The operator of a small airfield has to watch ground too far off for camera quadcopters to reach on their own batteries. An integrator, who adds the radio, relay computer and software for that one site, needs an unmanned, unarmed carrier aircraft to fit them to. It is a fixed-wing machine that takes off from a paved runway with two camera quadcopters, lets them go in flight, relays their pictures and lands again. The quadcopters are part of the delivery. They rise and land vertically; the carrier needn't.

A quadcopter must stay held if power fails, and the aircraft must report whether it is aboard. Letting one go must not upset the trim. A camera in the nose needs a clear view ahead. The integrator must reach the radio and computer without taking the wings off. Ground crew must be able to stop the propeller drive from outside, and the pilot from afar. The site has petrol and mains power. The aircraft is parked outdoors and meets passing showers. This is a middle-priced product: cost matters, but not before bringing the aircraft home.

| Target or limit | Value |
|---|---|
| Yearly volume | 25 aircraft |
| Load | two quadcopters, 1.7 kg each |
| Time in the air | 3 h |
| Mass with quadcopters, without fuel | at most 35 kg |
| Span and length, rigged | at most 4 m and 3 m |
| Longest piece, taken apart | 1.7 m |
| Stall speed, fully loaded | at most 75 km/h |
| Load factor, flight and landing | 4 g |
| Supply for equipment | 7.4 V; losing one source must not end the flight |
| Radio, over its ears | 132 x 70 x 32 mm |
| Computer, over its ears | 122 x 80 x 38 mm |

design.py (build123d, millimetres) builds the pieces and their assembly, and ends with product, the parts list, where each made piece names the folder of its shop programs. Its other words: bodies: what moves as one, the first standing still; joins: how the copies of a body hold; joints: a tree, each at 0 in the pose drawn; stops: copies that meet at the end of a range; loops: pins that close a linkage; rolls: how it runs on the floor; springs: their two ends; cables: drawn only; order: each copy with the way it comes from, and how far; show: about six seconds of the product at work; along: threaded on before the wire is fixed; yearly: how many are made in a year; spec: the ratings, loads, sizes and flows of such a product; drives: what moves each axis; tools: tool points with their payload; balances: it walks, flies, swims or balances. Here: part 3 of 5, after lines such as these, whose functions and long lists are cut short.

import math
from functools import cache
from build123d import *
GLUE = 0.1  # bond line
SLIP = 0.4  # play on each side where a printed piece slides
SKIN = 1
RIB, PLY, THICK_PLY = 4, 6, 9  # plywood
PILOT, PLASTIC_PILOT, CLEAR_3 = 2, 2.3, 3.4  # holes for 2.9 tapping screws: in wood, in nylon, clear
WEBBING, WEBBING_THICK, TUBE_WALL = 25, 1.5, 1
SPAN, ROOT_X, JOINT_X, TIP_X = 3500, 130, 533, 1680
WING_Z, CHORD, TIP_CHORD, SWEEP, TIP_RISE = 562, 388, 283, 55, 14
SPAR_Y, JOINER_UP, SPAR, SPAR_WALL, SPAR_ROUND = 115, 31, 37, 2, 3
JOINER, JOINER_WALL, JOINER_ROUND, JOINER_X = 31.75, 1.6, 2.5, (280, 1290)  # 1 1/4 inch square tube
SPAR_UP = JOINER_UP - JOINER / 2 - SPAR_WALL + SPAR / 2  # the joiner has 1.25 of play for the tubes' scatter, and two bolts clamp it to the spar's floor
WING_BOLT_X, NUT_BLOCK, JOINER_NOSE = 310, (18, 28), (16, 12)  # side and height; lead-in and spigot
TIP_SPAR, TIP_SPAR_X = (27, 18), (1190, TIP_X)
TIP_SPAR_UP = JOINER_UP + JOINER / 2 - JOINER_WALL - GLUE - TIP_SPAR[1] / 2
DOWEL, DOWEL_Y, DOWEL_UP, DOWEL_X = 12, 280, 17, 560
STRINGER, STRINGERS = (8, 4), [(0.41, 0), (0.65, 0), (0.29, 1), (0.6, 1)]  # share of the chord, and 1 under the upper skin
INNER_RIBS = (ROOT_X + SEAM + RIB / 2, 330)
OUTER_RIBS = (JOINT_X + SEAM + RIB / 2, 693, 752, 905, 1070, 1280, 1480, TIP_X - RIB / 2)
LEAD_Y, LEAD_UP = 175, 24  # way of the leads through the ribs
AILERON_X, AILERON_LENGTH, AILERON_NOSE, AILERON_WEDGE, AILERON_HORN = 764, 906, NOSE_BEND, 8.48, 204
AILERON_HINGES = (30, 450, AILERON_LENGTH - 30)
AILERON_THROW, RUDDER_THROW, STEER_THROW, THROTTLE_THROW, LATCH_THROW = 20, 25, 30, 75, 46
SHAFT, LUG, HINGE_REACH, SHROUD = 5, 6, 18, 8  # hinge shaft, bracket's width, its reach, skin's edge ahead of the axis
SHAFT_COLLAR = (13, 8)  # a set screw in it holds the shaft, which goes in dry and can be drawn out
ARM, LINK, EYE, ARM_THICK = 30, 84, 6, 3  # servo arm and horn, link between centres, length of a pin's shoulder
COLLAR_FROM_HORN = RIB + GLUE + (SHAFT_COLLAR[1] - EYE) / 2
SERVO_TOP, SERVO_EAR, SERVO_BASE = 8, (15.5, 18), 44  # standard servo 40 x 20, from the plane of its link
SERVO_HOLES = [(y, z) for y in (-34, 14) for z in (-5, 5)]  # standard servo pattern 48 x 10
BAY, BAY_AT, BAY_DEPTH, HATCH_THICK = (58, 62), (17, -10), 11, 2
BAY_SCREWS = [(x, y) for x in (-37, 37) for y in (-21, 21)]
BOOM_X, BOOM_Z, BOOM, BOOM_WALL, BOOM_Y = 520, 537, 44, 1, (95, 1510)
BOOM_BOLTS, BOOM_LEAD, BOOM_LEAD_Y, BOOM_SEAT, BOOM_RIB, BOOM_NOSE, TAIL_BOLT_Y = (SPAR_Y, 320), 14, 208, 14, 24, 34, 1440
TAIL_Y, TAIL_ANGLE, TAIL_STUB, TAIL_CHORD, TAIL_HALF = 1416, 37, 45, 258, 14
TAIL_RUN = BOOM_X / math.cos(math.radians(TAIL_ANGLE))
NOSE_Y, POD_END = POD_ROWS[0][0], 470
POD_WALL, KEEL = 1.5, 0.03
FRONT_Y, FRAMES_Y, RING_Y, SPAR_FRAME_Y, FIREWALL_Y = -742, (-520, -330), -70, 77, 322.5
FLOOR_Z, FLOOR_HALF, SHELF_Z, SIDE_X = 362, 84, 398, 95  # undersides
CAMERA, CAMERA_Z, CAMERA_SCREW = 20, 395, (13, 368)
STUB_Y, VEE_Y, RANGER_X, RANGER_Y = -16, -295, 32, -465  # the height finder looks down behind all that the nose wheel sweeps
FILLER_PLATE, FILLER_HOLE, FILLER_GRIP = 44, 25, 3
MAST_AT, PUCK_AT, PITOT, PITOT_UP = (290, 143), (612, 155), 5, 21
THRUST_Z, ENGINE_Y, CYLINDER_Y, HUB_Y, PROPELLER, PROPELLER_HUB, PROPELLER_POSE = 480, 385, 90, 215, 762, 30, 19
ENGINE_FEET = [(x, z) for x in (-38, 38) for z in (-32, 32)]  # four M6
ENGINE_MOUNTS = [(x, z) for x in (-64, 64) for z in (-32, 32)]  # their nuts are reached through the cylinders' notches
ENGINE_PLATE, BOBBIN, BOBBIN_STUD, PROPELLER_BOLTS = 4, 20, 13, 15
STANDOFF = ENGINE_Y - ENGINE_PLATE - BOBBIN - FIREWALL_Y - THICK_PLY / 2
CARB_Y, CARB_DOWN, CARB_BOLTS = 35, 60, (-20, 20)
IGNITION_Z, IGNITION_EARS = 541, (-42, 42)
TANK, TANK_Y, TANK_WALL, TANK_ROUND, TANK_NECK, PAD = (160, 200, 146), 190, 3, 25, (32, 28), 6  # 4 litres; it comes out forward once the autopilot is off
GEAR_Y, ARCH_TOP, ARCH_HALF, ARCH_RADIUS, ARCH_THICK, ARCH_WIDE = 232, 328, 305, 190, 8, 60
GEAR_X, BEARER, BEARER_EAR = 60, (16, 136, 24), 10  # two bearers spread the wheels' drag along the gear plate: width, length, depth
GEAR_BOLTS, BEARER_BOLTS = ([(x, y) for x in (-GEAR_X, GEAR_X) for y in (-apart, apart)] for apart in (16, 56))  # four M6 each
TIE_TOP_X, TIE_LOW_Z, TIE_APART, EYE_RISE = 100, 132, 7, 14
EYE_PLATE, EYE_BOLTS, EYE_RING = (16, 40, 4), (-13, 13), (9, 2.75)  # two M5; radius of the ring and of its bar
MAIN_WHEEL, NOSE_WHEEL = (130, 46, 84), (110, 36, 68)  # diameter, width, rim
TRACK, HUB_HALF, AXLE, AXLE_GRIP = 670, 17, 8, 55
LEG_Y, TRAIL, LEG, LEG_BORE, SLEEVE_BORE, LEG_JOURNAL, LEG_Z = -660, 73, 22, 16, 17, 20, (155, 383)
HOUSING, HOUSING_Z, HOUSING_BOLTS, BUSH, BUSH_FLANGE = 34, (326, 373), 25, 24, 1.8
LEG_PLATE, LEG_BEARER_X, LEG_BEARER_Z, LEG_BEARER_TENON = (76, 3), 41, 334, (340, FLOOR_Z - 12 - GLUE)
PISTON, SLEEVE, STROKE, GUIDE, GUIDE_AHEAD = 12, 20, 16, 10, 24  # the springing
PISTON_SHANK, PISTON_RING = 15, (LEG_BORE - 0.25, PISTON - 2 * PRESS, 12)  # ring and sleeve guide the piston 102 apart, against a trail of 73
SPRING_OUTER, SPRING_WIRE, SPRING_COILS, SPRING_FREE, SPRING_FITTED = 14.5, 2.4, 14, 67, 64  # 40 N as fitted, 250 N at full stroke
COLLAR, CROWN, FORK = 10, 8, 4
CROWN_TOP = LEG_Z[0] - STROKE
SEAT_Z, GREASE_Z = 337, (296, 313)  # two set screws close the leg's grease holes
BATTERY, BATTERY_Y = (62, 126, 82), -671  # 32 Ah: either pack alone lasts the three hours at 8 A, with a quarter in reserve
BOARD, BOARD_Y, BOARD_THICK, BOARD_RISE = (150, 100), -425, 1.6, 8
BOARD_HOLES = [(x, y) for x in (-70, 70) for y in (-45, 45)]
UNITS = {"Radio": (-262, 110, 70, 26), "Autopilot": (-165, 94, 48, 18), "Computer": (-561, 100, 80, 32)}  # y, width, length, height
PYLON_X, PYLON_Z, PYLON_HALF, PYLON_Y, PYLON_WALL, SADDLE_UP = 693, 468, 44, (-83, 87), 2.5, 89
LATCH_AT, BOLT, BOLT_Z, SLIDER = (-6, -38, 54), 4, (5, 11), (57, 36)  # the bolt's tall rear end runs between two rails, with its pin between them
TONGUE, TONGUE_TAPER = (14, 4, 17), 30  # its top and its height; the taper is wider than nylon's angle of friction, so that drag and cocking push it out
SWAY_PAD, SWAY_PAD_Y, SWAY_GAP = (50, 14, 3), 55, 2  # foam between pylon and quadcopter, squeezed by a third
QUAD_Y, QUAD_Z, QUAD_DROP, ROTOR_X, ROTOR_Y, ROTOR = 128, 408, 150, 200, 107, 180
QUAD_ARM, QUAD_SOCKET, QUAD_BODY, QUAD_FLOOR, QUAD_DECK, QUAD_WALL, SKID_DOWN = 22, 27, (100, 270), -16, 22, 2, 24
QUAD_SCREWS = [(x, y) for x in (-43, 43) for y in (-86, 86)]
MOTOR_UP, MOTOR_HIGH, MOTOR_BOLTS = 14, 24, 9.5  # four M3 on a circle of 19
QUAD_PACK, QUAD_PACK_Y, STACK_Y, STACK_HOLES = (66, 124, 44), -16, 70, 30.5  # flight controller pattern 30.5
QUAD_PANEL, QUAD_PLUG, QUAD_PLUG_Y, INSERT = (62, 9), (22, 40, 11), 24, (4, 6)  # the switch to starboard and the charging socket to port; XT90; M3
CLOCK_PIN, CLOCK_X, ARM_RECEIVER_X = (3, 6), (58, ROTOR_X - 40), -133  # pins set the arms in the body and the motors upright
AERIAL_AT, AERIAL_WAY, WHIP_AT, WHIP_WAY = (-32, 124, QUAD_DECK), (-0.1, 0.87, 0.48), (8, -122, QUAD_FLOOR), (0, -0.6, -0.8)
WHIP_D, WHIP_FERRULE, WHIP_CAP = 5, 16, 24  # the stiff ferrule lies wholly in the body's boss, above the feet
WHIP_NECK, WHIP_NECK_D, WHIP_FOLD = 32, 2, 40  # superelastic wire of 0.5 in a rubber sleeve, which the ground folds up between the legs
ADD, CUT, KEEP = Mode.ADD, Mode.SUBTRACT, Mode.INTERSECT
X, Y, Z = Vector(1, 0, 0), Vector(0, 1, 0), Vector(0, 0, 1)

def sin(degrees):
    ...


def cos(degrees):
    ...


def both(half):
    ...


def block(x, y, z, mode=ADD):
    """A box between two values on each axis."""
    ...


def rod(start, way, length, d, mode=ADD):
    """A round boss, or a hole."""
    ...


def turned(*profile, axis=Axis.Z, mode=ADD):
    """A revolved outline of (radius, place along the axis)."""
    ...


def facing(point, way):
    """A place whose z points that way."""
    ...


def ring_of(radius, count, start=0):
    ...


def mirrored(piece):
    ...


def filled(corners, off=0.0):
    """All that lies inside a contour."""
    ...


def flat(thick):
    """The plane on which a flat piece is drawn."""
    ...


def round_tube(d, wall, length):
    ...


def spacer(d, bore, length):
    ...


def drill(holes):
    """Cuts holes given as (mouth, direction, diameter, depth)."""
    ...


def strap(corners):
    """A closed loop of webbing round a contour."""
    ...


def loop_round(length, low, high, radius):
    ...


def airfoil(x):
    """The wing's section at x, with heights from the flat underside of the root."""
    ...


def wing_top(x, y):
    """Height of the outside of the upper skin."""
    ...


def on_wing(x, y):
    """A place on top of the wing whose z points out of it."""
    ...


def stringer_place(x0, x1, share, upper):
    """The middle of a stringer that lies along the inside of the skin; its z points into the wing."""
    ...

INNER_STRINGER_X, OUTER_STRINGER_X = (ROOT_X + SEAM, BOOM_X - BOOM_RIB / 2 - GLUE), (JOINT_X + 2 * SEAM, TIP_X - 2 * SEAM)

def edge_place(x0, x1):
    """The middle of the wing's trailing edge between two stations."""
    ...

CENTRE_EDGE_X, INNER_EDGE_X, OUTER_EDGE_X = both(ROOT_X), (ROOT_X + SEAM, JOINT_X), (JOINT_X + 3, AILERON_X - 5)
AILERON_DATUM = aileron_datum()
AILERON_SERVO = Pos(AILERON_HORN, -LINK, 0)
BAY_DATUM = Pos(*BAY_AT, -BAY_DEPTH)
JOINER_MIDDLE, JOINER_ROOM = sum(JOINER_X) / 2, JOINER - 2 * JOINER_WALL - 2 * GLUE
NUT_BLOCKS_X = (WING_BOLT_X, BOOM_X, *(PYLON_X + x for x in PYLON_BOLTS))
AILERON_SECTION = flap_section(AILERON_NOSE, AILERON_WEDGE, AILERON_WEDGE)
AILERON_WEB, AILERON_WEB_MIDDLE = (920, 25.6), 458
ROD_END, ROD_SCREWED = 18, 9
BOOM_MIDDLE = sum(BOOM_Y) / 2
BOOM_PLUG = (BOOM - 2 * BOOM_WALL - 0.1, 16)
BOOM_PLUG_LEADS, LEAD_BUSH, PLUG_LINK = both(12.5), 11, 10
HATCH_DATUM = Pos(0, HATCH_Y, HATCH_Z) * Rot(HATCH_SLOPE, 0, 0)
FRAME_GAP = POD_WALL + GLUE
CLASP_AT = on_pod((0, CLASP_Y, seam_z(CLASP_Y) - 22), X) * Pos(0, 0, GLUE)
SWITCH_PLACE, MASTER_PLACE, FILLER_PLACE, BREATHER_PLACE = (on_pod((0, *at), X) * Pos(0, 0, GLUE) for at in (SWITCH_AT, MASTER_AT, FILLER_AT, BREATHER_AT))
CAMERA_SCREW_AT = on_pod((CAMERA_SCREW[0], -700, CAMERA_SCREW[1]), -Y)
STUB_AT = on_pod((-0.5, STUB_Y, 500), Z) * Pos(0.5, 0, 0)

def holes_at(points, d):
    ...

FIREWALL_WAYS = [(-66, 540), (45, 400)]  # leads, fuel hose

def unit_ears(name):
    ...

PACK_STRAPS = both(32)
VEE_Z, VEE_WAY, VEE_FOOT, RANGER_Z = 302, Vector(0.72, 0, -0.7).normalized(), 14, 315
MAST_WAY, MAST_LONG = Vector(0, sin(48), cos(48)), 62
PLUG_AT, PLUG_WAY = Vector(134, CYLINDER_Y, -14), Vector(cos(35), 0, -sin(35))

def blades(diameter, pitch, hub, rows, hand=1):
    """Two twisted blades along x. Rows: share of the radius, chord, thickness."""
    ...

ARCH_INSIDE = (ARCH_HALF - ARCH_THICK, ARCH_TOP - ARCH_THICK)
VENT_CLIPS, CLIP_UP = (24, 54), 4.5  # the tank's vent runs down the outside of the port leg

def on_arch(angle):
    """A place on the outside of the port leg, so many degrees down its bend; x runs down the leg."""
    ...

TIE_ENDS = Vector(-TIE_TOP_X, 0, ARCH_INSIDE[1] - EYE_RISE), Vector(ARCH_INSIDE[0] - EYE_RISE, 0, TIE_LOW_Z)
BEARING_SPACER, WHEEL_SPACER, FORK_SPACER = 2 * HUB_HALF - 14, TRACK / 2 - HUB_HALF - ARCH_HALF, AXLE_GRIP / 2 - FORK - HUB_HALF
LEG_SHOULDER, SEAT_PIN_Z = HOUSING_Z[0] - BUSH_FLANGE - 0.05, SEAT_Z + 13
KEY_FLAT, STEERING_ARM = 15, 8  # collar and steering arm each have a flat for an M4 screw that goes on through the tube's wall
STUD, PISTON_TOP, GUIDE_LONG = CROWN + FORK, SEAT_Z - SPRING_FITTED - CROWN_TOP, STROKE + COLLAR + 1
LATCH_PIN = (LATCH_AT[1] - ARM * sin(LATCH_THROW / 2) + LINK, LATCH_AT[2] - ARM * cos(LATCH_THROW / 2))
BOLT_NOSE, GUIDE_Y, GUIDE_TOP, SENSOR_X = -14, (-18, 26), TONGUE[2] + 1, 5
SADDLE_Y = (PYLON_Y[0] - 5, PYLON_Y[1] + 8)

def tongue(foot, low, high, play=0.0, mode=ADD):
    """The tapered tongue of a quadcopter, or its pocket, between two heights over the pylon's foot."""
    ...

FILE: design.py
@cache
def make_latch_bolt():
    """The load bears across it, so it stays shut without power"""
    front, (back, top), (low, high) = LATCH_PIN[0] - 7, SLIDER, BOLT_Z
    with BuildPart() as bolt:
        with BuildSketch(flat(BOLT)) as side:
            Polygon((BOLT_NOSE, low + 1), (BOLT_NOSE + 1, low), (back, low), (back, top), (front, top), (front, high), (BOLT_NOSE + 2, high), (BOLT_NOSE, high - 2), align=None)
            fillet([v for v in side.vertices() if v.X > front + 1 or v.Y > high + 1], 2)
            holes_at([LATCH_PIN], 3)  # M3
        extrude(amount=BOLT)
    return bolt.part


@cache
def make_sway_pad():
    width, length, thick = SWAY_PAD
    with BuildPart() as pad:
        with BuildSketch(flat(thick)):
            RectangleRounded(width, length, 3)
        extrude(amount=thick)
    return pad.part


@cache
def make_load_sensor():
    """Looks down on the tongue, and tells whether a quadcopter is aboard"""
    with BuildPart() as sensor:
        block(both(3.2), both(10), (0, 10))
        rod((0, 0, 0), -Z, 3, 3.6)
    return sensor.part


@cache
def make_pylon_band(side=1):
    def corners(x):
        wing = [(y - QUAD_Y, z + WING_Z - PYLON_Z, r) for y, z, r in airfoil(PYLON_X + x)]
        under, (tail_y, tail_z, _) = SADDLE_UP + SKIN + 0.05, wing[-1]
        return [(0, under, 0), (SADDLE_Y[0] + 0.5, under, 1), *wing[3:-1], (tail_y + 1.5, tail_z - 0.4, 0.03), (SADDLE_Y[1] - 0.5, under, 1), (0, under, 0)]

    with BuildPart() as band:
        for off, half, mode in ((SKIN + 0.05 + WEBBING_THICK, WEBBING / 2, ADD), (SKIN + 0.05, WEBBING / 2 + 1, CUT)):
            loft([Plane.YZ.offset(x) * filled(corners(x), off) for x in both(half)], ruled=True, mode=mode)
    return band.part if side > 0 else mirrored(band.part)


# ---------------------------------------------------------------- quadcopters

QUAD_ARM_LENGTH = 2 * (ROTOR_X - QUAD_SOCKET)
QUAD_ARM_HOLES = [((0, 0, QUAD_ARM / 2), -Z, 14, 5), *(((x, 0, -QUAD_ARM / 2), Z, CLOCK_PIN[0] + GLUE, 2) for x in (*CLOCK_X, -CLOCK_X[1]))]
STACK_POSTS = [(x, STACK_Y + y) for x in both(STACK_HOLES / 2) for y in both(STACK_HOLES / 2)]
QUAD_CAMERA_Z, QUAD_RADIO_Y, RECEIVER_AT, PHASE_RISE = 9, -124, (28, -112), 24
PHASE_WIRE, PACK_WIRE = 2.4, 5.5  # silicone wire of 18 and 10 AWG
QUAD_PLUG_Z = QUAD_FLOOR + QUAD_WALL + QUAD_PACK[2] + GLUE + QUAD_PLUG[2] / 2


@cache
def make_quad_body():
    width, length = QUAD_BODY
    with BuildPart() as body:
        with BuildSketch(Plane.XY.offset(QUAD_FLOOR)):
            RectangleRounded(width, length, 10)
        extrude(amount=QUAD_DECK - QUAD_FLOOR)
        with BuildSketch(Plane.XY.offset(QUAD_FLOOR + QUAD_WALL)):
            RectangleRounded(width - 2 * QUAD_WALL, length - 2 * QUAD_WALL, 8)
        extrude(amount=50, mode=CUT)
        block((width / 2 - 3, width / 2), (-length / 2, -length / 2 + 12), (QUAD_FLOOR, QUAD_DECK))  # seat of the radio
        for y in both(ROTOR_Y):
            for side in both(1):
                rod((side * (width / 2 - 10), y, 0), X * side, 26, QUAD_ARM + 5)
            rod((-width, y, 0), X, 2 * width, QUAD_ARM + 2 * GLUE, CUT)
        for x, y in QUAD_SCREWS:
            rod((x, y, -SKID_DOWN), Z, SKID_DOWN + QUAD_DECK, 11)
        for x, y in STACK_POSTS:
            rod((x, y, QUAD_FLOOR + 1), Z, 9, 6.5)
        whip = Vector(WHIP_AT) + Z * 4
        rod(whip, WHIP_WAY, WHIP_FERRULE, 10)
        rod(whip - Vector(WHIP_WAY) * 3, WHIP_WAY, 20, WHIP_D + 2 * GLUE, CUT)
        drill([((x, y, z), way, d, deep) for x, y in QUAD_SCREWS for z, way, d, deep in ((QUAD_DECK, -Z, INSERT[0], INSERT[1] + 2), (-SKID_DOWN, Z, PLASTIC_PILOT, 10))])
        drill([((CLOCK_X[0], y, 0), -Z, CLOCK_PIN[0] + GLUE, QUAD_ARM) for y in both(ROTOR_Y)] + [((-width / 2, QUAD_RADIO_Y, 4), X, 3, 4)])
        drill([((side * width / 2, *QUAD_PANEL), X * -side, 12.3, QUAD_WALL) for side in both(1)])
        with BuildSketch(Plane.XY.offset(QUAD_FLOOR)):  # cooling air goes in under the speed controllers
            with Locations((0, STACK_Y)), GridLocations(8, 1, 3, 1):
                SlotOverall(34, 4, rotation=90)
        extrude(amount=QUAD_WALL, mode=CUT)
        with BuildSketch(Plane.XZ.offset(-length / 2)):  # and out at the back
            with Locations((0, 3)), GridLocations(10, 1, 5, 1):
                SlotOverall(22, 4, rotation=90)
        extrude(amount=QUAD_WALL, mode=CUT)
        drill([((x, y, QUAD_FLOOR + 10), -Z, PLASTIC_PILOT, 10) for x, y in STACK_POSTS] + [((0, -length / 2, QUAD_CAMERA_Z), Y, 16.2, 3)])
        rod((width / 2, QUAD_RADIO_Y, 14.5), -X, 4, 7, CUT)
        for x in both(QUAD_PACK[0] / 2 + 1.6):  # slots for the battery's strap
            block((x - 1.5, x + 1.5), (QUAD_PACK_Y - 14, QUAD_PACK_Y + 14), (QUAD_FLOOR, 0), CUT)
    return body.part


@cache
def make_quad_canopy():
    """Covers the battery; the pylon's bolt passes through its tongue."""
    foot_z, base = PYLON_Z - QUAD_Z, QUAD_DECK + 2.5
    top = foot_z - SWAY_GAP
    with BuildPart() as canopy:
        with BuildSketch(Plane.XY.offset(QUAD_DECK)):
            RectangleRounded(*QUAD_BODY, 10)
            holes_at(QUAD_SCREWS, CLEAR_3)
        extrude(amount=base - QUAD_DECK)
        for wall, low, mode in ((0, base, ADD), (QUAD_WALL, QUAD_DECK, CUT)):
            for z, width, length in ((low, 78, 200), (top - 1.5 * wall, 66, 150)):
                with BuildSketch(Plane.XY.offset(z)):
                    RectangleRounded(width - 2 * wall, length - 2 * wall, 8)
            loft(mode=mode)
        block(both(32.6), both(20), (top - 10, top - 2))  # beam under the tongue
        tongue(foot_z, -SWAY_GAP - 1, TONGUE[2])
        block(both(BOLT / 2 + 2 * SLIP), both(-BOLT_NOSE), (foot_z + BOLT_Z[0] - 3 * SLIP, foot_z + BOLT_Z[1]), CUT)
        foot = Vector(AERIAL_AT) + Z * 11
        rod((*AERIAL_AT[:2], base), Z, 9, 20)
        rod(foot, AERIAL_WAY, 20, 18)
        rod(foot + Vector(AERIAL_WAY) * 4, AERIAL_WAY, 20, 12.2, CUT)
        drill([(AERIAL_AT, Z, 7, 13), (foot, AERIAL_WAY, 6, 6), ((*RECEIVER_AT, QUAD_DECK), Z, 8.2, 3)])
    return canopy.part


@cache
def make_quad_skid():
    with BuildPart() as skid:
        with BuildSketch(flat(2)):
            RectangleRounded(QUAD_BODY[0] + 4, 196, 8)
            holes_at(QUAD_SCREWS, CLEAR_3)
            with GridLocations(1, 34, 1, 5):
                SlotOverall(68, 22, mode=CUT)
        extrude(amount=2)
    return skid.part


@cache
def make_quad_arm():
    with BuildPart() as arm:
        add(round_tube(QUAD_ARM, TUBE_WALL, QUAD_ARM_LENGTH))
        drill(QUAD_ARM_HOLES)
    return arm.part


@cache
def make_motor_mount():
    """Caps an arm, which lies toward -x; the peg under it is a leg."""
    with BuildPart() as mount:
        turned((0, -46), (3.5, -46), (5, -14), (15, -14), (17, -11), (17, MOTOR_UP), (0, MOTOR_UP))
        rod((-8, 0, 0), -X, QUAD_SOCKET + 12, QUAD_ARM + 5)
        drill([((-QUAD_SOCKET, 0, 0), -X, QUAD_ARM + 2 * GLUE, 22), ((-16, 0, 0), -X, 16, 12), ((-PHASE_RISE, 0, 0), Z, 9, 20), ((CLOCK_X[1] - ROTOR_X, 0, 0), -Z, CLOCK_PIN[0] + GLUE, QUAD_ARM)])
        for x, y in ring_of(MOTOR_BOLTS, 4, 45):
            drill([((x, y, -15), Z, CLEAR_3, 30), ((x, y, -15), Z, 6.2, 15 + MOTOR_UP - 6)])
    return mount.part


@cache
def make_motor_stator():
    with BuildPart() as stator:
        turned((2.55, 0), (15, 0), (16, 6), (13.5, 6), (13.5, MOTOR_HIGH - 3.1), (2.55, MOTOR_HIGH - 3.1))
        drill([((x, y, 0), Z, 3, 6) for x, y in ring_of(MOTOR_BOLTS, 4, 45)])
    return stator.part


@cache
def make_motor_bell():
    with BuildPart() as bell:
        turned((0, 1), (2.5, 1), (2.5, MOTOR_HIGH - 3), (14, MOTOR_HIGH - 3), (14, 7), (17, 7), (17, MOTOR_HIGH - 3), (12, MOTOR_HIGH), (2.5, MOTOR_HIGH),
               (2.5, MOTOR_HIGH + 14), (0, MOTOR_HIGH + 14))  # M5 shaft
    return bell.part


ROTOR_HUB = 7


@cache
def make_rotor(hand):
    with BuildPart() as rotor:
        blades(ROTOR, 100, ROTOR_HUB, [(0.04, 8, 4), (0.25, 14, 2.6), (0.5, 19, 2), (0.8, 14, 1.4), (1, 5, 0.9)], hand)
        rod((0, 0, 0), Z, ROTOR_HUB, 14)
        rod((0, 0, -1), Z, ROTOR_HUB + 2, 5.1, CUT)
    return rotor.part


@cache
def make_quad_battery():
    with BuildPart() as pack:
        Box(*QUAD_PACK, align=(Align.CENTER, Align.CENTER, Align.MIN))
        fillet(pack.edges().filter_by(Axis.Y), 9)
    return pack.part


def make_quad_strap():
    return strap(loop_round(QUAD_PACK[0] + 0.2, -QUAD_WALL, QUAD_PACK[2], 9))


@cache
def make_quad_plug():
    """Both halves, mated"""
    width, length, high = QUAD_PLUG
    with BuildPart() as plug:
        Box(width, length, high)
        chamfer(plug.edges().filter_by(Axis.Y).group_by(Axis.X)[-1], 2)  # the key
        drill([((x, -length / 2, 0), Y, PACK_WIRE, length) for x in both(width / 4)])
    return plug.part


@cache
def make_charge_socket():
    with BuildPart() as socket:
        turned((0, -18), (6, -18), (6, 0), (9, 0), (9, 2), (7.5, 3), (7.5, 7), (5.5, 7), (5.5, 1), (0, 1))  # M12 x 0.75
    return socket.part


@cache
def make_arm_receiver():
    """Its case is hollowed to lie on the arm."""
    with BuildPart() as receiver:
        block(both(18), (-19, -7), both(7))
        rod((-18, 0, 0), X, 36, QUAD_ARM + GLUE, CUT)
    return receiver.part


@cache
def make_flight_stack():
    with BuildPart() as stack:
        with BuildSketch():
            RectangleRounded(40, 40, 4)
            holes_at([(x, y - STACK_Y) for x, y in STACK_POSTS], 3.2)
        extrude(amount=1.6)
        block(both(11), both(19), (1.6, 16))
    return stack.part


@cache
def make_quad_camera():
    with BuildPart() as camera:
        with Locations((0, 0, 13)):
            Sphere(15)
        turned((0, -3), (8, -3), (8, 0), (11, 0), (11, 6), (0, 6))
        block(both(20), both(20), (-10, 0), CUT)
        rod((0, 0, 0), -Z, 4, 16)
        rod((0, 0, 20), Z, 10, 13)
    return camera.part


@cache
def make_quad_radio():
    with BuildPart() as radio:
        Box(26, 16, 36)
        fillet(radio.edges().filter_by(Axis.Y), 2)
    return radio.part

@cache
def make_quad_aerial():
    with BuildPart() as aerial:
        turned((0, 0), (6, 0), (6, 17), (9, 19), (9, 85), (7.5, 88), (7.5, 150), (8, 152), (8, 183), (6, 185), (0, 185))
    return aerial.part


@cache
def make_whip_ferrule():
    with BuildPart() as ferrule:
        rod((0, 0, 0), Z, WHIP_FERRULE, WHIP_D)
    return ferrule.part


@cache
def make_quad_whip():
    """A neck that bends any way and springs back, and a cap over the loading coil. Wire and coil aren't drawn"""
    with BuildPart() as whip:
        rod((0, 0, 0), Z, WHIP_NECK, WHIP_NECK_D)
        rod((0, 0, WHIP_NECK), Z, WHIP_CAP, WHIP_D)
        fillet(whip.edges().sort_by(Axis.Z)[-1], 2)
    return whip.part


@cache
def make_quad_receiver():
    with BuildPart() as receiver:
        turned((0, -2.5), (4, -2.5), (4, 0), (6, 0), (6, 22), (8.5, 24), (8.5, 44), (7, 46), (0, 46))
    return receiver.part


# ---------------------------------------------------------------- standard parts

HEADS = {3: (5.5, 2.5), 4: (7, 3), 5: (8.5, 4), 6: (10, 5)}  # ISO 4762: head, key
NUTS = {3: (5.5, 2.4, 4), 4: (7, 3.2, 5), 5: (8, 4.7, 6.2), 6: (10, 5.2, 7), 8: (13, 6.8, 9.2)}  # ISO 10511: flats, hexagon, height
WASHERS = {4: (9, 4.3, 0.8), 6: (12, 6.4, 1.6)}  # ISO 7089


def hex_socket(top, key, depth):
    with BuildSketch() as socket:
        RegularPolygon(key / 2, 6, major_radius=False)
    extrude(Pos(0, 0, top) * socket.sketch, amount=-depth, mode=CUT)


@cache
def make_cap_screw(d, length):
    head, key = HEADS[d]
    with BuildPart() as screw:
        turned((0, -length), (d / 2, -length), (d / 2, 0), (head / 2, 0), (head / 2, d), (0, d))
        hex_socket(d, key, 0.55 * d)
    return screw.part


@cache
def make_button_screw(d, length):
    high = 0.55 * d
    with BuildPart() as screw:  # ISO 7380
        turned((0, -length), (d / 2, -length), (d / 2, 0), (0.95 * d, 0), (0.95 * d, 0.1 * d), (0.8 * d, 0.3 * d), (0.4 * d, high), (0, high))
        hex_socket(high, (d + 1) / 2, d / 3)
    return screw.part


@cache
def make_set_screw(d, length):
    with BuildPart() as screw:  # ISO 4026
        rod((0, 0, 0), -Z, length, d)
        hex_socket(0, d / 2, d / 2)
    return screw.part


@cache
def make_tapping_screw(length):
    with BuildPart() as screw:
        turned((0, -length), (0.3, -length), (1.45, 2.3 - length), (1.45, 0), (2.75, 0), (2.75, 1.4), (1.8, 2.4), (0, 2.4))
    return screw.part


@cache
def make_plain_nut(d, flats, height):
    with BuildPart() as nut:
        with BuildSketch():
            RegularPolygon(flats / 2, 6, major_radius=False)
            Circle(d / 2, mode=CUT)
        extrude(amount=height)
    return nut.part


@cache
def make_coupling(bore):
    """A socket with its plug in it, on a lead or a hose; the rib is the key. The mated halves are drawn as one"""
    with BuildPart() as coupling:
        turned((bore / 2, 0), (3, 0), (4, 3), (4, 15), (3.2, 15), (3.2, 16), (4, 16), (4, 24), (2.8, 28), (bore / 2, 28))
        block(both(0.8), (2.5, 4.8), (12, 22))
    return coupling.part


@cache
def make_lock_nut(d):
    flats, hexagon, height = NUTS[d]
    with BuildPart() as nut:
        with BuildSketch():
            RegularPolygon(flats / 2, 6, major_radius=False)
        extrude(amount=hexagon)
        turned((0, hexagon), (0.47 * flats, hexagon), (0.4 * flats, height), (0, height))
        rod((0, 0, 0), Z, height, d, CUT)
    return nut.part


def make_washer(d):
    return spacer(*WASHERS[d])


def make_insert():
    with BuildPart() as insert:
        turned((1.5, 0), (INSERT[0] / 2, 0), (INSERT[0] / 2, -INSERT[1]), (1.5, -INSERT[1]))
    return insert.part


def make_dowel_pin(d, length):
    with BuildPart() as pin:
        rod((0, 0, 0), Z, length, d)
    return pin.part


def make_inner_ring():
    return spacer(12.5, 8, 7)


def make_outer_ring():
    return spacer(22, 13.1, 7)


def handed(side, place, across="x"):
    """A port place, or its mirror image for a piece that is symmetric across that axis of its own."""
    if side > 0:
        return place
    plane = Plane(place)
    origin, x, z = (Vector(-v.X, v.Y, v.Z) for v in (plane.origin, plane.x_dir, plane.z_dir))
    return Plane(origin, x_dir=-x if across == "x" else x, z_dir=-z if across == "z" else z).location


# ---------------------------------------------------------------- assembly

PLACES, BODIES, JOINS, ORDER = {}, {"frame": []}, [], []
JOINTS, LOOPS, STOPS, DRIVES, SPRINGS, WHEELS, CABLES = [], [], [], [], [], [], []
SIDES = {1: "port", -1: "starboard"}


def listed(vector):
    return [round(v, 3) for v in vector]


class Bench:
    """Places copies about a datum, as drawn for port or mirrored for starboard, and notes the steps in their order."""

    def __init__(self, side=1, datum=Location(), body="frame", steps=ORDER):
        self.side, self.datum, self.body, self.steps, self.hand = side, datum, body, steps, SIDES[side]

    def at(self, datum=Location(), body=None, side=None):
        return Bench(side or self.side, self.datum * datum, body or self.body, self.steps)

    def aside(self, datum=Location(), body=None):
        """A bench for what is built up apart and then fitted as one."""
        return Bench(self.side, self.datum * datum, body or self.body, [])

    def point(self, *point):
        x, y, z = (self.datum * Pos(Vector(*point))).position
        return listed((self.side * x, y, z))

    def way(self, way):
        x, y, z = (self.datum * Pos(Vector(way))).position - self.datum.position
        return [round(v, 5) for v in (self.side * x, y, z)]

    def spin(self, axis):
        """The axis of a hinge: a mirrored hinge turns the other way."""
        return [self.side * v for v in self.way(axis)]

    def step(self, names, way, travel, path=None, **how):
        moves = {"path": [self.way(move) for move in path]} if path else {"from": self.way(Vector(way).normalized()), "travel": travel}
        self.steps.append({"put": names, **(how or moves)})

    def put(self, piece, place=Location(), way=Z, travel=60, across="x", body=None, together=False, glue=(), join=None, **how):
        PLACES.setdefault(piece, []).append(handed(self.side, self.datum * place, across))
        name = f"{piece}-{len(PLACES[piece])}"
        BODIES.setdefault(body or self.body, []).append(name)
        JOINS.extend([name, other, "glue"] for other in glue)
        if join:
            JOINS.append([name, *join])
        if together:
            self.steps[-1]["put"].append(name)
        else:
            self.step([name], way, travel, **how)
        return name

    def screws(self, piece, points, way, travel=30, **how):
        """Screws, nuts or washers that come from the same side."""
        return [self.put(piece, facing(point, way), way, travel, together=k > 0, **how) for k, point in enumerate(points)]

    def fit(self, group, name, way=Z, travel=100, **how):
        ORDER.append({"group": name, "steps": group.steps})
        self.step([f"@{name}"], way, travel, **how)

    def hinge(self, name, at=(0, 0, 0), axis=X, on=None, **more):
        JOINTS.append({"name": name, "type": "hinge", "on": on or self.body, "moves": name, "at": self.point(*at), "axis": self.spin(axis), **more})

    def slide(self, name, at, axis, **more):
        JOINTS.append({"name": name, "type": "slide", "on": self.body, "moves": name, "at": self.point(*at), "axis": self.way(axis), **more})


ACROSS = Plane.YZ.location  # a flat piece stands across the span
ALONG_Y = Rot(0, 0, 90)  # a length of tube lies fore and aft
SERVO_DRIVE = {"rated": 2.5, "peak": 4, "speed": 350, "brake": False}


def upright(y):
    return Plane.XZ.offset(-y).location


def servo(bench, name, way, travel, swing=0, **more):
    """A servo whose link lies in the bench's yz plane."""
    case = bench.put("Servo case", Location(), way, travel, across="z")
    output = bench.put("Servo output", Rot(swing, 0, 0), across="y", body=f"{name} arm", together=True)
    bench.hinge(f"{name} arm", **more)
    return [case, output]


def arm_end(swing):
    return Vector(0, ARM * sin(swing), -ARM * cos(swing))


def pushrod(bench, name, near, far, bar="Pushrod"):
    """A rod with its two ends, made up apart, which closes the loop from a servo's arm to a far pin."""
    along = (far - near).normalized()
    built = bench.aside(body=f"{name} link")
    built.put(bar, facing(near + along * (ROD_END - ROD_SCREWED), along))
    for eye, inward in ((near, along), (far, -along)):
        end = Plane(eye, x_dir=X, z_dir=inward).location
        built.put("Jam nut", end * Pos(0, 0, ROD_END) * Rot(0, 0, 30), -inward, 14)
        built.put("Rod end", end, -inward, 12)
    bench.hinge(f"{name} link", near, on=f"{name} arm")
    LOOPS.append({"between": [f"{name} link", name], "at": bench.point(far), "axis": bench.spin(X)})
    return built


def link_pin(bench, body, eye, travel=12):
    bench.screws("Link pin", [eye + X * EYE / 2], -X, travel, body=body)


def link(bench, name, far, swing=0, way=-X, travel=15, bar="Pushrod"):
    bench.fit(pushrod(bench, name, arm_end(swing), far, bar), f"{name} link", way, travel)
    link_pin(bench, f"{name} arm", arm_end(swing))


def control_surface(hinge, kind, section, skin, web_copy, length, brackets, horn_x, servo_at, throw):
    """Brackets, surface, shaft, servo hatch and link of an aileron or a ruddervator; the bench lies on its hinge."""
    name = f"{hinge.hand} {kind.lower()}"
    for x in brackets:
        hinge.put("Hinge bracket", Pos(x, 0, 0), Y, 90, glue=[web_copy])
    flap = hinge.aside(body=name)
    cover = flap.put(f"{kind} skin {hinge.hand}")  # it is sprung open at its trailing edge while the glued ribs go in, and then clamped on them
    beside = [x + (LUG + RIB + 0.6) / 2 * (1 if x > length / 2 else -1) for x in brackets]
    at_horn, at_collar = horn_x + (EYE - RIB) / 2, horn_x - COLLAR_FROM_HORN
    horn_rib = flap.put(f"{kind} rib", Pos(at_horn, 0, 0) * ACROSS, -X, at_horn + 10, across="z", glue=[cover])
    flap.put("Shaft collar", Pos(at_collar - SHAFT_COLLAR[1] / 2, 0, 0) * ACROSS, -X, at_collar + 20, glue=[horn_rib])
    for x in sorted([RIB / 2, length - RIB / 2, *beside], key=lambda x: abs(x - at_horn)):
        way, travel = (X, length - x) if x > at_horn else (-X, x)
        flap.put(f"{kind} rib", Pos(x, 0, 0) * ACROSS, way, travel + 10, across="z", glue=[cover])
    flap.put("Horn", Pos(horn_x + (EYE + ARM_THICK) / 2, 0, 0) * ACROSS, -Z, 30, across="z", glue=[cover, horn_rib])
    edge = (Vector(0, *section[0][:2]) + Vector(0, *section[-1][:2])) / 2
    flap.put(f"{kind} edge strip", Pos(edge + X * length / 2) * Rot(Y.get_signed_angle(edge, X), 0, 0), X, length + 10, glue=[cover])
    hinge.fit(flap, name, Y, 100)
    hinge.put(f"{kind} shaft", Pos(length / 2, 0, 0), X, length + 100, body=name)
    hinge.screws("Set screw M3", [(at_collar, 0, -SHAFT / 2 - 4)], -Z, 20, body=name)
    hinge.hinge(name, (length / 2, 0, 0), range=list(both(throw)))

    bay = hinge.at(servo_at)
    for x, _ in BAY_SCREWS[::2]:
        bay.put("Servo rail", BAY_DATUM * Pos(x, 0, SKIN + GLUE + PLY / 2), path=[(-x, 0, 0), (0, 0, -30)], glue=[skin])
    far = (servo_at.inverse() * Pos(horn_x, 0, -ARM)).position
    hatch = bay.aside()
    hatch.put(f"Servo hatch {hinge.hand}")
    DRIVES.append({"joint": name, "by": servo(hatch, name, Z, 50), **SERVO_DRIVE})
    hatch.screws("Tapping screw", [(SERVO_EAR[0], y, z) for y, z in SERVO_HOLES], -X, 11)
    link(hatch, name, far, way=Y, travel=40)
    bay.fit(hatch, f"{name} servo", -Z, 50)
    bay.at(BAY_DATUM).screws("Tapping screw", [(x, y, -HATCH_THICK) for x, y in BAY_SCREWS], -Z)
    link_pin(bay, name, far)


def wheel(bench, name, kind, way):
    """Hub, bearings and tyre, with the axis along the bench's z."""
    built = bench.aside(body=name)
    hub = built.put(f"{kind} hub")
    tyre = built.put(f"{kind} tyre", together=True)
    for end in both(1):
        seat = facing((0, 0, end * (HUB_HALF - 7)), Z * end)
        built.put("Bearing outer ring", seat, Z * end, 20, join=(hub, "press"))
        built.put("Bearing inner ring", seat, body=bench.body, together=True)
        if end < 0:
            built.put("Bearing spacer", Pos(0, 0, -BEARING_SPACER / 2), Z, 40, body=bench.body)
    bench.fit(built, name, way, 140)
    JOINTS.append({"name": name, "type": "hinge", "on": bench.body, "moves": name, "at": bench.point(0, 0, 0), "axis": [1, 0, 0]})
    WHEELS.append([name, tyre])


def engine_unit(bench):
    """The engine on its plate, with carburettor, servo and link; the bench lies on the crankshaft's axis."""
    crankcase = bench.put("Engine")
    crank = bench.put("Crankshaft", PROPELLER_DATUM, body="propeller", together=True)
    bench.hinge("propeller", (0, HUB_Y, 0), Y)
    DRIVES.append({"joint": "propeller", "by": [crankcase, crank], "rated": 10, "peak": 11.7, "speed": 39000, "brake": False})
    bench.put("Engine plate", upright(-ENGINE_PLATE / 2), -Y, 15)
    bench.screws("Screw M6x12", [(x, -ENGINE_PLATE, z) for x, z in ENGINE_FEET], -Y, 15)
    bench.put("Carburettor", Pos(0, CARB_Y, -CARB_DOWN), -Z)
    gas, swing = bench.at(THROTTLE_DATUM), -THROTTLE_THROW / 2
    gas.put("Throttle shaft", Pos(0, -LINK, 0) * Rot(swing, 0, 0), body="throttle", together=True)
    bench.screws("Screw M5x45", [(x, CARB_Y, -CARB_DOWN - 15) for x in CARB_BOLTS], -Z, 50)
    DRIVES.append({"joint": "throttle", "by": servo(gas, "throttle", -Z, 30, swing), **SERVO_DRIVE})
    gas.screws("Screw M3x6", [(SERVO_EAR[1], y, z) for y, z in SERVO_HOLES], X, 12)
    far = arm_end(swing) - Y * LINK
    link(gas, "throttle", far, swing)
    link_pin(gas, "throttle", far)
    gas.hinge("throttle", (0, -LINK, 0), range=[0, THROTTLE_THROW])
    for side in SIDES:  # a cap's rubber boot and spring clip grip the plug
        bench.at(side=side).put("Plug cap", Plane(PLUG_AT, x_dir=PLUG_WAY.cross(-Y), z_dir=PLUG_WAY).location, PLUG_WAY, 30, join=(crankcase, "press"))


def power_plant(bench):
    firewall = bench.put("Firewall", upright(FIREWALL_Y))
    bench.screws("Grommet", [(x, FIREWALL_Y, z) for x, z in FIREWALL_WAYS], Y, 15)
    front, back = (FIREWALL_Y + y for y in both(THICK_PLY / 2))
    for piece, y, way in (("Engine standoff", back, Y), ("Washer M6", front, -Y), ("Screw M6x20", front - WASHERS[6][2], -Y), ("Engine bobbin", back + STANDOFF, Y)):
        bench.screws(piece, [(x, y, THRUST_Z + z) for x, z in ENGINE_MOUNTS], way)
    bench.put("Ignition", facing((0, back, IGNITION_Z), Y), Y)
    bench.screws("Tapping screw", [(x, back + 2, IGNITION_Z) for x in IGNITION_EARS], Y, 12)
    engine = bench.aside(Pos(0, ENGINE_Y, THRUST_Z))
    engine_unit(engine)
    bench.fit(engine, "engine", Y)
    bench.screws("Lock nut M6", [(x, ENGINE_Y, THRUST_Z + z) for x, z in ENGINE_MOUNTS], Y, 12)
    return firewall


THROTTLE_DATUM = Plane((-LINK, -SERVO_EAR[0], -CARB_DOWN), x_dir=Y, z_dir=Z).location
PROPELLER_DATUM = Pos(0, HUB_Y, 0) * Rot(0, PROPELLER_POSE, 0) * Rot(-90, 0, 0)


def nose_leg(bench, floor):
    """The bench lies on the leg's axis, at the runway."""
    housing = bench.aside()
    barrel = housing.put("Leg housing")
    for z, way in ((HOUSING_Z[0] - BUSH_FLANGE, Z), (HOUSING_Z[1] + BUSH_FLANGE, -Z)):
        housing.put("Leg bush", facing((0, 0, z), way), -way, 25, join=(barrel, "press"))
    bench.fit(housing, "leg housing", -Z)
    bench.put("Leg plate", Pos(0, 0, FLOOR_Z + PLY))
    bench.screws("Button screw M5", [(x, y, FLOOR_Z + PLY + LEG_PLATE[1]) for x, y in ring_of(HOUSING_BOLTS, 4, 45)], Z)

    leg = bench.aside(body="steering")
    tube = leg.put("Leg tube")
    sleeve = leg.put("Leg sleeve", Pos(0, 0, LEG_Z[0]), -Z, join=(tube, "press"))
    upper = leg.put("Leg collar", Pos(0, 0, LEG_Z[0]), -Z, 20)
    leg.screws("Screw M4x8", [(0, KEY_FLAT, LEG_Z[0] + COLLAR / 2)], Y)
    slider = leg.aside(Pos(0, 0, CROWN_TOP), "springing")
    piston = slider.put("Piston")
    slider.put("Piston ring", Pos(0, 0, PISTON_TOP - PISTON_RING[2]), Z, 20, join=(piston, "press"))
    leg.fit(slider, "piston", Z, 300)
    spring = leg.put("Leg spring", Pos(0, 0, SEAT_Z - SPRING_FITTED), Z, 200)
    leg.put("Spring seat", Pos(0, 0, SEAT_Z), Z, 110)
    leg.put("Seat pin", facing((0, -LEG_JOURNAL / 2, SEAT_PIN_Z), Y), -Y, 30, join=(tube, "press"))
    leg.screws("Set screw M4", [(0, -LEG / 2 - 0.4, z) for z in GREASE_Z], -Y, 10)
    fork = leg.at(Pos(0, 0, CROWN_TOP), "springing")
    crown = fork.put("Crown", Pos(0, 0, -CROWN), -Z, 30)
    fork.put("Guide pin", Pos(0, -GUIDE_AHEAD, 0), Z, 60)
    fork.put("Fork", Pos(0, 0, -STUD) * ALONG_Y, -Z, 30)
    fork.screws("Lock nut M8", [(0, 0, -STUD)], -Z)
    fork.screws("Lock nut M6", [(0, -GUIDE_AHEAD, -STUD)], -Z)
    bench.fit(leg, "nose leg", -Z, 80)
    leg.slide("springing", (0, 0, LEG_Z[0]), Z, range=[0, STROKE])
    STOPS.extend([{"joint": "springing", "at": 0, "between": [piston, sleeve]}, {"joint": "springing", "at": STROKE, "between": [crown, upper]}])
    SPRINGS.append({"copy": spring, "from": ["springing", leg.point(0, 0, SEAT_Z - SPRING_FITTED)], "to": ["steering", leg.point(0, 0, SEAT_Z)]})
    bench.put("Steering arm", Pos(0, 0, LEG_Z[1] - STEERING_ARM), Z, 20, body="steering")
    bench.screws("Screw M4x8", [(-KEY_FLAT, 0, LEG_Z[1] - STEERING_ARM / 2)], -X, body="steering")
    JOINTS.insert(0, {"name": "steering", "type": "hinge", "on": "frame", "moves": "steering", "at": bench.point(0, 0, FLOOR_Z), "axis": [0, 0, 1], "range": list(both(STEER_THROW))})

    steer = bench.at(STEERING_DATUM)
    steer.put("Steering mount", Location(), X, 20, glue=[floor])
    DRIVES.append({"joint": "steering", "by": servo(steer, "steering", -X, 40), **SERVO_DRIVE})
    steer.screws("Tapping screw", [(SERVO_EAR[0], y, z) for y, z in SERVO_HOLES], -X)
    link(steer, "steering", Vector(0, LINK, -ARM), bar="Servo saver")
    link_pin(steer, "steering", Vector(0, LINK, -ARM))


STEERING_DATUM = Plane((0, LINK, LEG_Z[1] + EYE / 2), x_dir=-Z, z_dir=-X).location


def avionics(bench):
    top = FLOOR_Z + PLY
    bench.screws("Board spacer", [(x, BOARD_Y + y, top) for x, y in BOARD_HOLES], Z)
    bench.put("Power board", Pos(0, BOARD_Y, top + BOARD_RISE), Z, 140)
    bench.screws("Long tapping screw", [(x, BOARD_Y + y, top + BOARD_RISE + BOARD_THICK) for x, y in BOARD_HOLES], Z)
    for name, (y, *_) in UNITS.items():
        z = SHELF_Z + PLY if name == "Computer" else top
        bench.put(name, Pos(0, y, z), Z, 260)
        bench.screws("Tapping screw", [(x, y + dy, z + 3) for x, dy in unit_ears(name)], Z, 260)


def pod(bench):
    firewall = power_plant(bench)
    gear = bench.aside()
    plate = gear.put("Gear plate", Pos(0, 0, FLOOR_Z + THICK_PLY / 2))
    gear.screws("Tee nut", [(x, GEAR_Y + y, FLOOR_Z + THICK_PLY) for x, y in BEARER_BOLTS], Z, glue=[plate])
    for x in both(GEAR_X):
        gear.put("Gear bearer", Pos(x, GEAR_Y, FLOOR_Z) * ACROSS, -Z, 30)
    gear.screws("Screw M6x20", [(x, GEAR_Y + y, FLOOR_Z - BEARER_EAR) for x, y in BEARER_BOLTS], -Z)
    gear.put("Tank pad", Pos(0, TANK_Y, FLOOR_Z + THICK_PLY + PAD / 2), glue=[plate])
    tank = gear.put("Fuel tank", TANK_DATUM)
    gear.put("Tank bung", TANK_DATUM * Pos(*TANK_NECK, TANK[2] / 2), join=(tank, "press"))  # it goes in slack, and its screw swells it
    band = gear.put("Tank strap", TANK_DATUM, in_place="threaded", join=(tank, "tie"))
    JOINS.append([band, plate, "tie"])
    sides = [gear.put("Side plate", Pos(x, 0, 0) * ACROSS, X * x, 20, glue=[plate]) for x in both(SIDE_X)]
    bench.fit(gear, "centre box", -Y)
    JOINS.extend([side, firewall, "glue"] for side in sides)
    spar_frame = bench.put("Spar frame", upright(SPAR_FRAME_Y), -Y, glue=sides)
    floor = bench.put("Floor", Pos(0, 0, FLOOR_Z + PLY / 2), -Y, glue=[spar_frame])
    ring = bench.put("Ring frame", upright(RING_Y), -Y, 700, glue=[floor])
    middle = bench.put("Middle frame", upright(FRAMES_Y[1]), -Z, 140, glue=[floor])
    shelf_frame = bench.put("Shelf frame", upright(FRAMES_Y[0]), -Y, 250, glue=[floor])
    bearers = [bench.put("Leg bearer", Pos(x, 0, 0) * ACROSS, -Y, 30, glue=[floor, shelf_frame]) for x in both(LEG_BEARER_X)]
    nose = bench.put("Nose frame", upright(FRONT_Y), -Y, glue=[floor, *bearers])
    nose_leg(bench.at(Pos(0, LEG_Y, 0)), floor)
    shelf = bench.put("Battery shelf", Pos(0, 0, SHELF_Z + PLY / 2), path=[(0, 8, 0), (0, 0, 60)], glue=[nose, shelf_frame])
    sills = [bench.at(side=side).put("Sill", HATCH_DATUM * Pos(0, 0, -PLY / 2), across="z", glue=[middle, shelf_frame]) for side in SIDES]
    avionics(bench)

    for side in SIDES:
        for x, y in WING_LEADS:
            bench.at(side=side).put("Line plug", Pos(x, y, WING_Z - 16), Z, 80)
    for piece, (x, y) in (("Line plug", PUCK_LEAD), ("Coaxial coupling", MAST_LEAD)):
        bench.put(piece, Pos(x, y, WING_Z - 16), Z, 80)

    wing = bench.at(WING_DATUM)
    section = wing.aside()
    centre = section.put("Centre skin", glue=sides)
    section.put("Lid frame", Location(), X, 240, glue=[centre])
    section.put("Centre edge strip", edge_place(*CENTRE_EDGE_X), X, 280, glue=[centre])
    wing.fit(section, "centre wing", Z, 80)
    ends = [wing.at(side=side).put("Root rib", Pos(ROOT_X - RIB / 2, 0, 0) * ACROSS, X, 20, across="z", glue=[centre]) for side in SIDES]
    wing.put("Centre spar", Pos(0, SPAR_Y, SPAR_UP), X, 700, glue=sides + ends)
    wing.put("Dowel", Pos(0, DOWEL_Y, DOWEL_UP), X, 850, glue=sides + ends)
    frames = [nose, shelf_frame, middle, ring, spar_frame, firewall]
    port = bench.aside()
    halves = [port.put("Pod half port", glue=[*frames, sills[0]])]
    port.put("Filler plate", Location(), Plane(FILLER_PLACE).z_dir, 20, glue=halves)
    in_shell = (0, -POD_WALL - GLUE - 0.15)
    for piece, place, (outside, inside) in (("Ignition switch", SWITCH_PLACE, in_shell), ("Master switch", MASTER_PLACE, in_shell), ("Fuel filler", FILLER_PLACE, (FILLER_GRIP, -FILLER_GRIP))):
        port.at(place).screws(piece, [(0, 0, outside)], Z)
        port.at(place).screws("Panel nut", [(0, 0, inside)], -Z)
    port.at(BREATHER_PLACE).screws("Vent grommet", [(0, 0, 0)], Z, 15)
    bench.fit(port, "port shell", X, 750)
    halves += [bench.put("Pod half starboard", Location(), -X, 750, glue=[*frames, sills[1]])]
    JOINS.append([*halves, "glue"])
    bench.put("Keel tape", in_place="threaded", glue=halves)
    for (side, hand), shell in zip(SIDES.items(), halves):
        bench.at(side=side).put(f"Root fairing {hand}", Location(), X, 80, glue=[shell])
    return halves, shelf


WING_DATUM, TANK_DATUM = Pos(0, 0, WING_Z), Pos(0, TANK_Y, FLOOR_Z + THICK_PLY + PAD + TANK[2] / 2)
WING_LEADS = (68, LEAD_Y - 8), (62, BOOM_LEAD_Y + 3), (56, BOOM_LEAD_Y - 16)  # where those of aileron, ruddervator and latch rise into the wing
WING_COUPLING, PUCK_COUPLING = Vector(JOINT_X + 10, WING_LEADS[0][1], LEAD_UP), Vector(JOINT_X + 10, PUCK_AT[1], LEAD_UP + 8)
MAST_LEAD, PUCK_LEAD, PITOT_HOSE_Y = (-50, MAST_AT[1] + 18), (50, PUCK_AT[1]), 60
RIB_NAMES = {x: f"Wing rib {k + 1}" for k, x in enumerate(OUTER_RIBS)}


def equipment(bench, halves, shelf):
    camera = bench.aside()
    bracket = camera.put("Camera bracket")
    camera.put("Nose camera", Pos(0, NOSE_Y, CAMERA_Z), Y, 40, glue=[bracket])
    bench.fit(camera, "camera", path=[(0, 30, 0), (0, 0, 100)])
    for side, shell in zip(SIDES, halves):
        half = bench.at(side=side)
        half.put("Tapping screw", CAMERA_SCREW_AT, Plane(CAMERA_SCREW_AT).z_dir, 20)
        half.at(CLASP_AT).put("Clasp pad", Pos(0, 0, -FRAME_GAP - GLUE - PLY / 2), path=[(0, 0, -50), (0, 180, 0)], glue=[shell])
    bench.put("Stub antenna", STUB_AT * Pos(0, 0, GLUE), Z, 20, glue=halves)
    base = bench.put("Vee base", Location(), -Z, 30, glue=halves)
    for side in SIDES:
        bench.at(side=side).put("Whip antenna", facing(Vector(VEE_FOOT, VEE_Y, VEE_Z + 4) + VEE_WAY * 2, VEE_WAY), VEE_WAY, 20, glue=[base])
    pad = bench.put("Height finder pad", Location(), -Z, 30, glue=halves[:1])
    bench.put("Height finder", Pos(RANGER_X, RANGER_Y, RANGER_Z), -Z, 20, glue=[pad])
    packs = [bench.put("Battery", Pos(x, BATTERY_Y, SHELF_Z + PLY), Z, 100) for x in both(BATTERY[0] / 2 + 0.05)]
    for y in PACK_STRAPS:
        band = bench.put("Battery strap", Pos(0, BATTERY_Y + y, SHELF_Z + PLY) * ALONG_Y, in_place="threaded")
        JOINS.extend([band, other, "tie"] for other in (*packs, shelf))


def undercarriage(bench):
    bench.screws("Gear spacer", [(x, GEAR_Y + y, FLOOR_Z - BEARER[2]) for x, y in GEAR_BOLTS], -Z)
    arch = bench.put("Arch", Pos(0, GEAR_Y, 0) * ALONG_Y, -Z, 100)
    bench.screws("Screw M6x30", [(x, GEAR_Y + y, ARCH_INSIDE[1]) for x, y in GEAR_BOLTS], -Z, 35)
    for angle in VENT_CLIPS:
        bench.at(on_arch(angle)).put("Hose clip", Location(), Z, 15, glue=[arch])
    halves, eyes = [bench.at(Pos(0, GEAR_Y, 0) * Rot(0, 0, turn) * Pos(0, TIE_APART, 0)) for turn in (0, 180)], []
    for half in halves:
        top = half.put("Eye plate", facing((-TIE_TOP_X, 0, ARCH_INSIDE[1]), -Z), -Z, 15)
        half.screws("Screw M5x12", [(-TIE_TOP_X, y, ARCH_INSIDE[1] - EYE_PLATE[2]) for y in EYE_BOLTS], -Z, 20)
        low = half.put("Eye plate", Plane((ARCH_INSIDE[0], 0, TIE_LOW_Z), x_dir=Z, z_dir=-X).location, -X, 25)
        half.screws("Screw M5x20", [(ARCH_INSIDE[0] - EYE_PLATE[2], y, TIE_LOW_Z) for y in EYE_BOLTS], -X)
        half.screws("Lock nut M5", [(ARCH_HALF, y, TIE_LOW_Z) for y in EYE_BOLTS], X)
        eyes.append((top, low))
    along = (TIE_ENDS[1] - TIE_ENDS[0]).normalized()
    for half, (top, low) in zip(halves, eyes):
        # The chain is drawn taut, as one piece; its end links are quick links
        tie = half.put("Cross tie", Plane(TIE_ENDS[0], x_dir=along, z_dir=along.cross(Y)).location, in_place="threaded", join=(top, "linked"))
        JOINS.append([tie, low, "linked"])
    for side in SIDES:
        axle = bench.at(Plane((TRACK / 2, GEAR_Y, MAIN_WHEEL[0] / 2), x_dir=Y, z_dir=X).location, side=side)
        axle.put("Wheel spacer", Pos(0, 0, -HUB_HALF - WHEEL_SPACER), Z, 20)
        wheel(axle, f"{SIDES[side]} wheel", "Main", Z)
        axle.screws("Axle", [(0, 0, HUB_HALF)], Z, 75)
        axle.screws("Lock nut M8", [(0, 0, HUB_HALF - AXLE_GRIP)], -Z)
    axle = bench.at(Plane((0, LEG_Y + TRAIL, NOSE_WHEEL[0] / 2), x_dir=Y, z_dir=-X).location, "springing")
    wheel(axle, "nose wheel", "Nose", X)
    for z in (HUB_HALF, -HUB_HALF - FORK_SPACER):
        axle.put("Fork spacer", Pos(0, 0, z), X, 26)
    axle.screws("Axle", [(0, 0, AXLE_GRIP / 2)], Z, 75)
    axle.screws("Lock nut M8", [(0, 0, -AXLE_GRIP / 2)], -Z)


def stringers(bench, piece, ends, ribs):
    """Laid into the notches of the ribs."""
    places = [stringer_place(*ends, share, upper) for share, upper in STRINGERS]
    return [bench.put(piece, place, -Plane(place).z_dir, 15, glue=ribs) for place in places]


def wing_half(bench):
    """The bench lies at the root's leading edge, on the wing's underside.

    Each skin is sprung open at its trailing edge as it goes over the glued frame, and is then clamped down
    """
    hand = bench.hand
    inner = bench.aside()
    ribs = [inner.put("Root rib", Pos(INNER_RIBS[0], 0, 0) * ACROSS, across="z")]
    strips = stringers(inner, "Inner stringer", INNER_STRINGER_X, ribs)
    ribs += [inner.put("Root rib", Pos(INNER_RIBS[1], 0, 0) * ACROSS, X, JOINT_X - INNER_RIBS[1], across="z", glue=strips)]
    boom_rib = inner.put("Boom rib", Pos(BOOM_X, 0, 0) * ACROSS, X, 40, across="z", glue=strips)
    skin = inner.put(f"Inner skin {hand}", Location(), X, JOINT_X, glue=[*ribs, boom_rib, *strips])
    inner.put("Inner edge strip", edge_place(*INNER_EDGE_X), X, JOINT_X, glue=[skin])
    if bench.side < 0:
        mast = inner.put("Antenna mast", Pos(MAST_AT[0], 0, 0), Z, 20, glue=[skin])
        inner.put("Mast antenna", facing(Vector(*MAST_AT, wing_top(0, MAST_AT[1])) + MAST_WAY * MAST_LONG, MAST_WAY), MAST_WAY, 20, glue=[mast])
        inner.put("Pitot tube", facing((BOOM_X, 0, PITOT_UP), -Y), -Y, 35, glue=[boom_rib])
        inner.put("Hose coupling", facing((ROOT_X + 10, PITOT_HOSE_Y, PITOT_UP), X), -X, 45)
    bench.fit(inner, f"{hand} inner panel", X, 600)

    nuts = bench.aside()
    nose = nuts.put("Joiner nose", Pos(JOINER_X[0], SPAR_Y, JOINER_UP), across="y")
    strip = nuts.put("Nut strip", Pos(JOINER_X[0], SPAR_Y, JOINER_UP), X, 20, across="y", glue=[nose])
    blocks = [nuts.put("Nut block", Pos(x, SPAR_Y, JOINER_UP - JOINER_ROOM / 2), Z, 35, glue=[strip]) for x in NUT_BLOCKS_X]
    outer = bench.aside()
    joiner = outer.put("Joiner", Pos(JOINER_MIDDLE, SPAR_Y, JOINER_UP), across="y", glue=[nose, *blocks])
    outer.fit(nuts, f"{hand} nut blocks", -X, NUT_BLOCKS_X[-1] - JOINER_X[0] + 40)
    tip_spar = outer.put("Tip spar", Pos(sum(TIP_SPAR_X) / 2, SPAR_Y, TIP_SPAR_UP), X, 110, glue=[joiner])
    ribs = [outer.put(RIB_NAMES[x], Pos(x, 0, 0) * ACROSS, X, TIP_X - x + 10, across="z", glue=[joiner if x < JOINER_X[1] else tip_spar]) for x in OUTER_RIBS[:-1]]
    for point in (WING_COUPLING, PUCK_COUPLING)[:1 + (bench.side > 0)]:
        outer.put("Line plug", facing(point, X), -X, 45)
    hinge = outer.at(AILERON_DATUM)
    web_at = Pos(AILERON_WEB_MIDDLE, -HINGE_REACH - RIB / 2, GLUE - AILERON_NOSE + AILERON_WEB[1] / 2) * upright(0)
    web_copy = hinge.put("Aileron web", web_at, Y, 100, glue=ribs[3:])
    ribs += [outer.put(RIB_NAMES[OUTER_RIBS[-1]], Pos(OUTER_RIBS[-1], 0, 0) * ACROSS, X, 20, across="z", glue=[tip_spar])]
    strips = stringers(outer, "Outer stringer", OUTER_STRINGER_X, ribs)
    root, tip = (Vector(x, *airfoil(x)[0][:2]) for x in (JOINT_X, TIP_X))
    taper = tip - root + Vector(0, 0.7, -0.07) * (CHORD - TIP_CHORD)
    skin = outer.put(f"Outer skin {hand}", Location(), taper, TIP_X - JOINT_X + 20, glue=[*ribs, web_copy, *strips])
    outer.put("Outer edge strip", edge_place(*OUTER_EDGE_X), root - tip, 240, glue=[skin])
    outer.put(f"Wing tip {hand}", Pos(TIP_X + GLUE, 0, 0), X, 20, glue=[skin, ribs[-1]])
    control_surface(hinge, "Aileron", AILERON_SECTION, skin, web_copy, AILERON_LENGTH, AILERON_HINGES, AILERON_HORN, AILERON_SERVO, AILERON_THROW)
    if bench.side > 0:
        outer.put("Satellite receiver", on_wing(*PUCK_AT) * Pos(0, 0, GLUE / 2), Z, 20, glue=[skin])
    bench.fit(outer, f"{hand} outer panel", X, 300)
    for piece, under in (("Washer M6", 0), ("Screw M6x20", WASHERS[6][2])):
        bench.screws(piece, [(WING_BOLT_X, SPAR_Y, SPAR_UP - SPAR / 2 - under)], -Z, 40)


TAIL_COUPLING = Vector(BOOM_PLUG_LEADS[1], TAIL_BOLT_Y + 20), Vector(0, TAIL_Y + 100)

def boom(bench):
    """The bench lies on the boom's axis."""
    built = bench.aside()
    tube = built.put("Boom", Pos(0, BOOM_MIDDLE, 0) * ALONG_Y, across="y")
    pair = bench.aside()
    spine = pair.put("Plug link", Pos(BOOM_PLUG_LEADS[0], sum(BOOM_BOLTS) / 2, 0) * ALONG_Y)
    for y, way in zip(BOOM_BOLTS, (-Y, Y)):
        plug = pair.put("Boom plug", Pos(0, y, 0) * upright(0), way, 25, across="z", glue=[spine, tube])
        pair.put("Lead bush", facing((BOOM_PLUG_LEADS[1], y - BOOM_PLUG[1] / 2, 0), -Y), -Y, 25, glue=[plug])
    built.fit(pair, f"{bench.hand} boom plugs", -Y, BOOM_BOLTS[1])
    built.put("Tail plug", Pos(0, TAIL_BOLT_Y, 0) * upright(0), Y, 90, across="z", glue=[tube])
    start, end = TAIL_COUPLING
    built.put("Line plug", facing(start + (end - start) / 4, end - start), Y, 50)
    built.put("Boom nose", facing((0, BOOM_Y[0], 0), -Y), -Y, 20, glue=[tube])
    built.put("Boom saddle", Location(), Z, 20, glue=[tube])
    bench.fit(built, f"{bench.hand} boom", -Z)
    for y, screw in zip(BOOM_BOLTS, ("Screw M6x65", "Screw M6x50")):
        bench.screws(screw, [(0, y, -BOOM_SEAT)], -Z, 90)


TAIL_APEX = Pos(0, TAIL_Y, BOOM_Z + TAIL_RUN * sin(TAIL_ANGLE))
TAIL_DATUM = TAIL_APEX * Rot(0, TAIL_ANGLE, 0) * Pos(TAIL_RUN / 2, 0, 0)
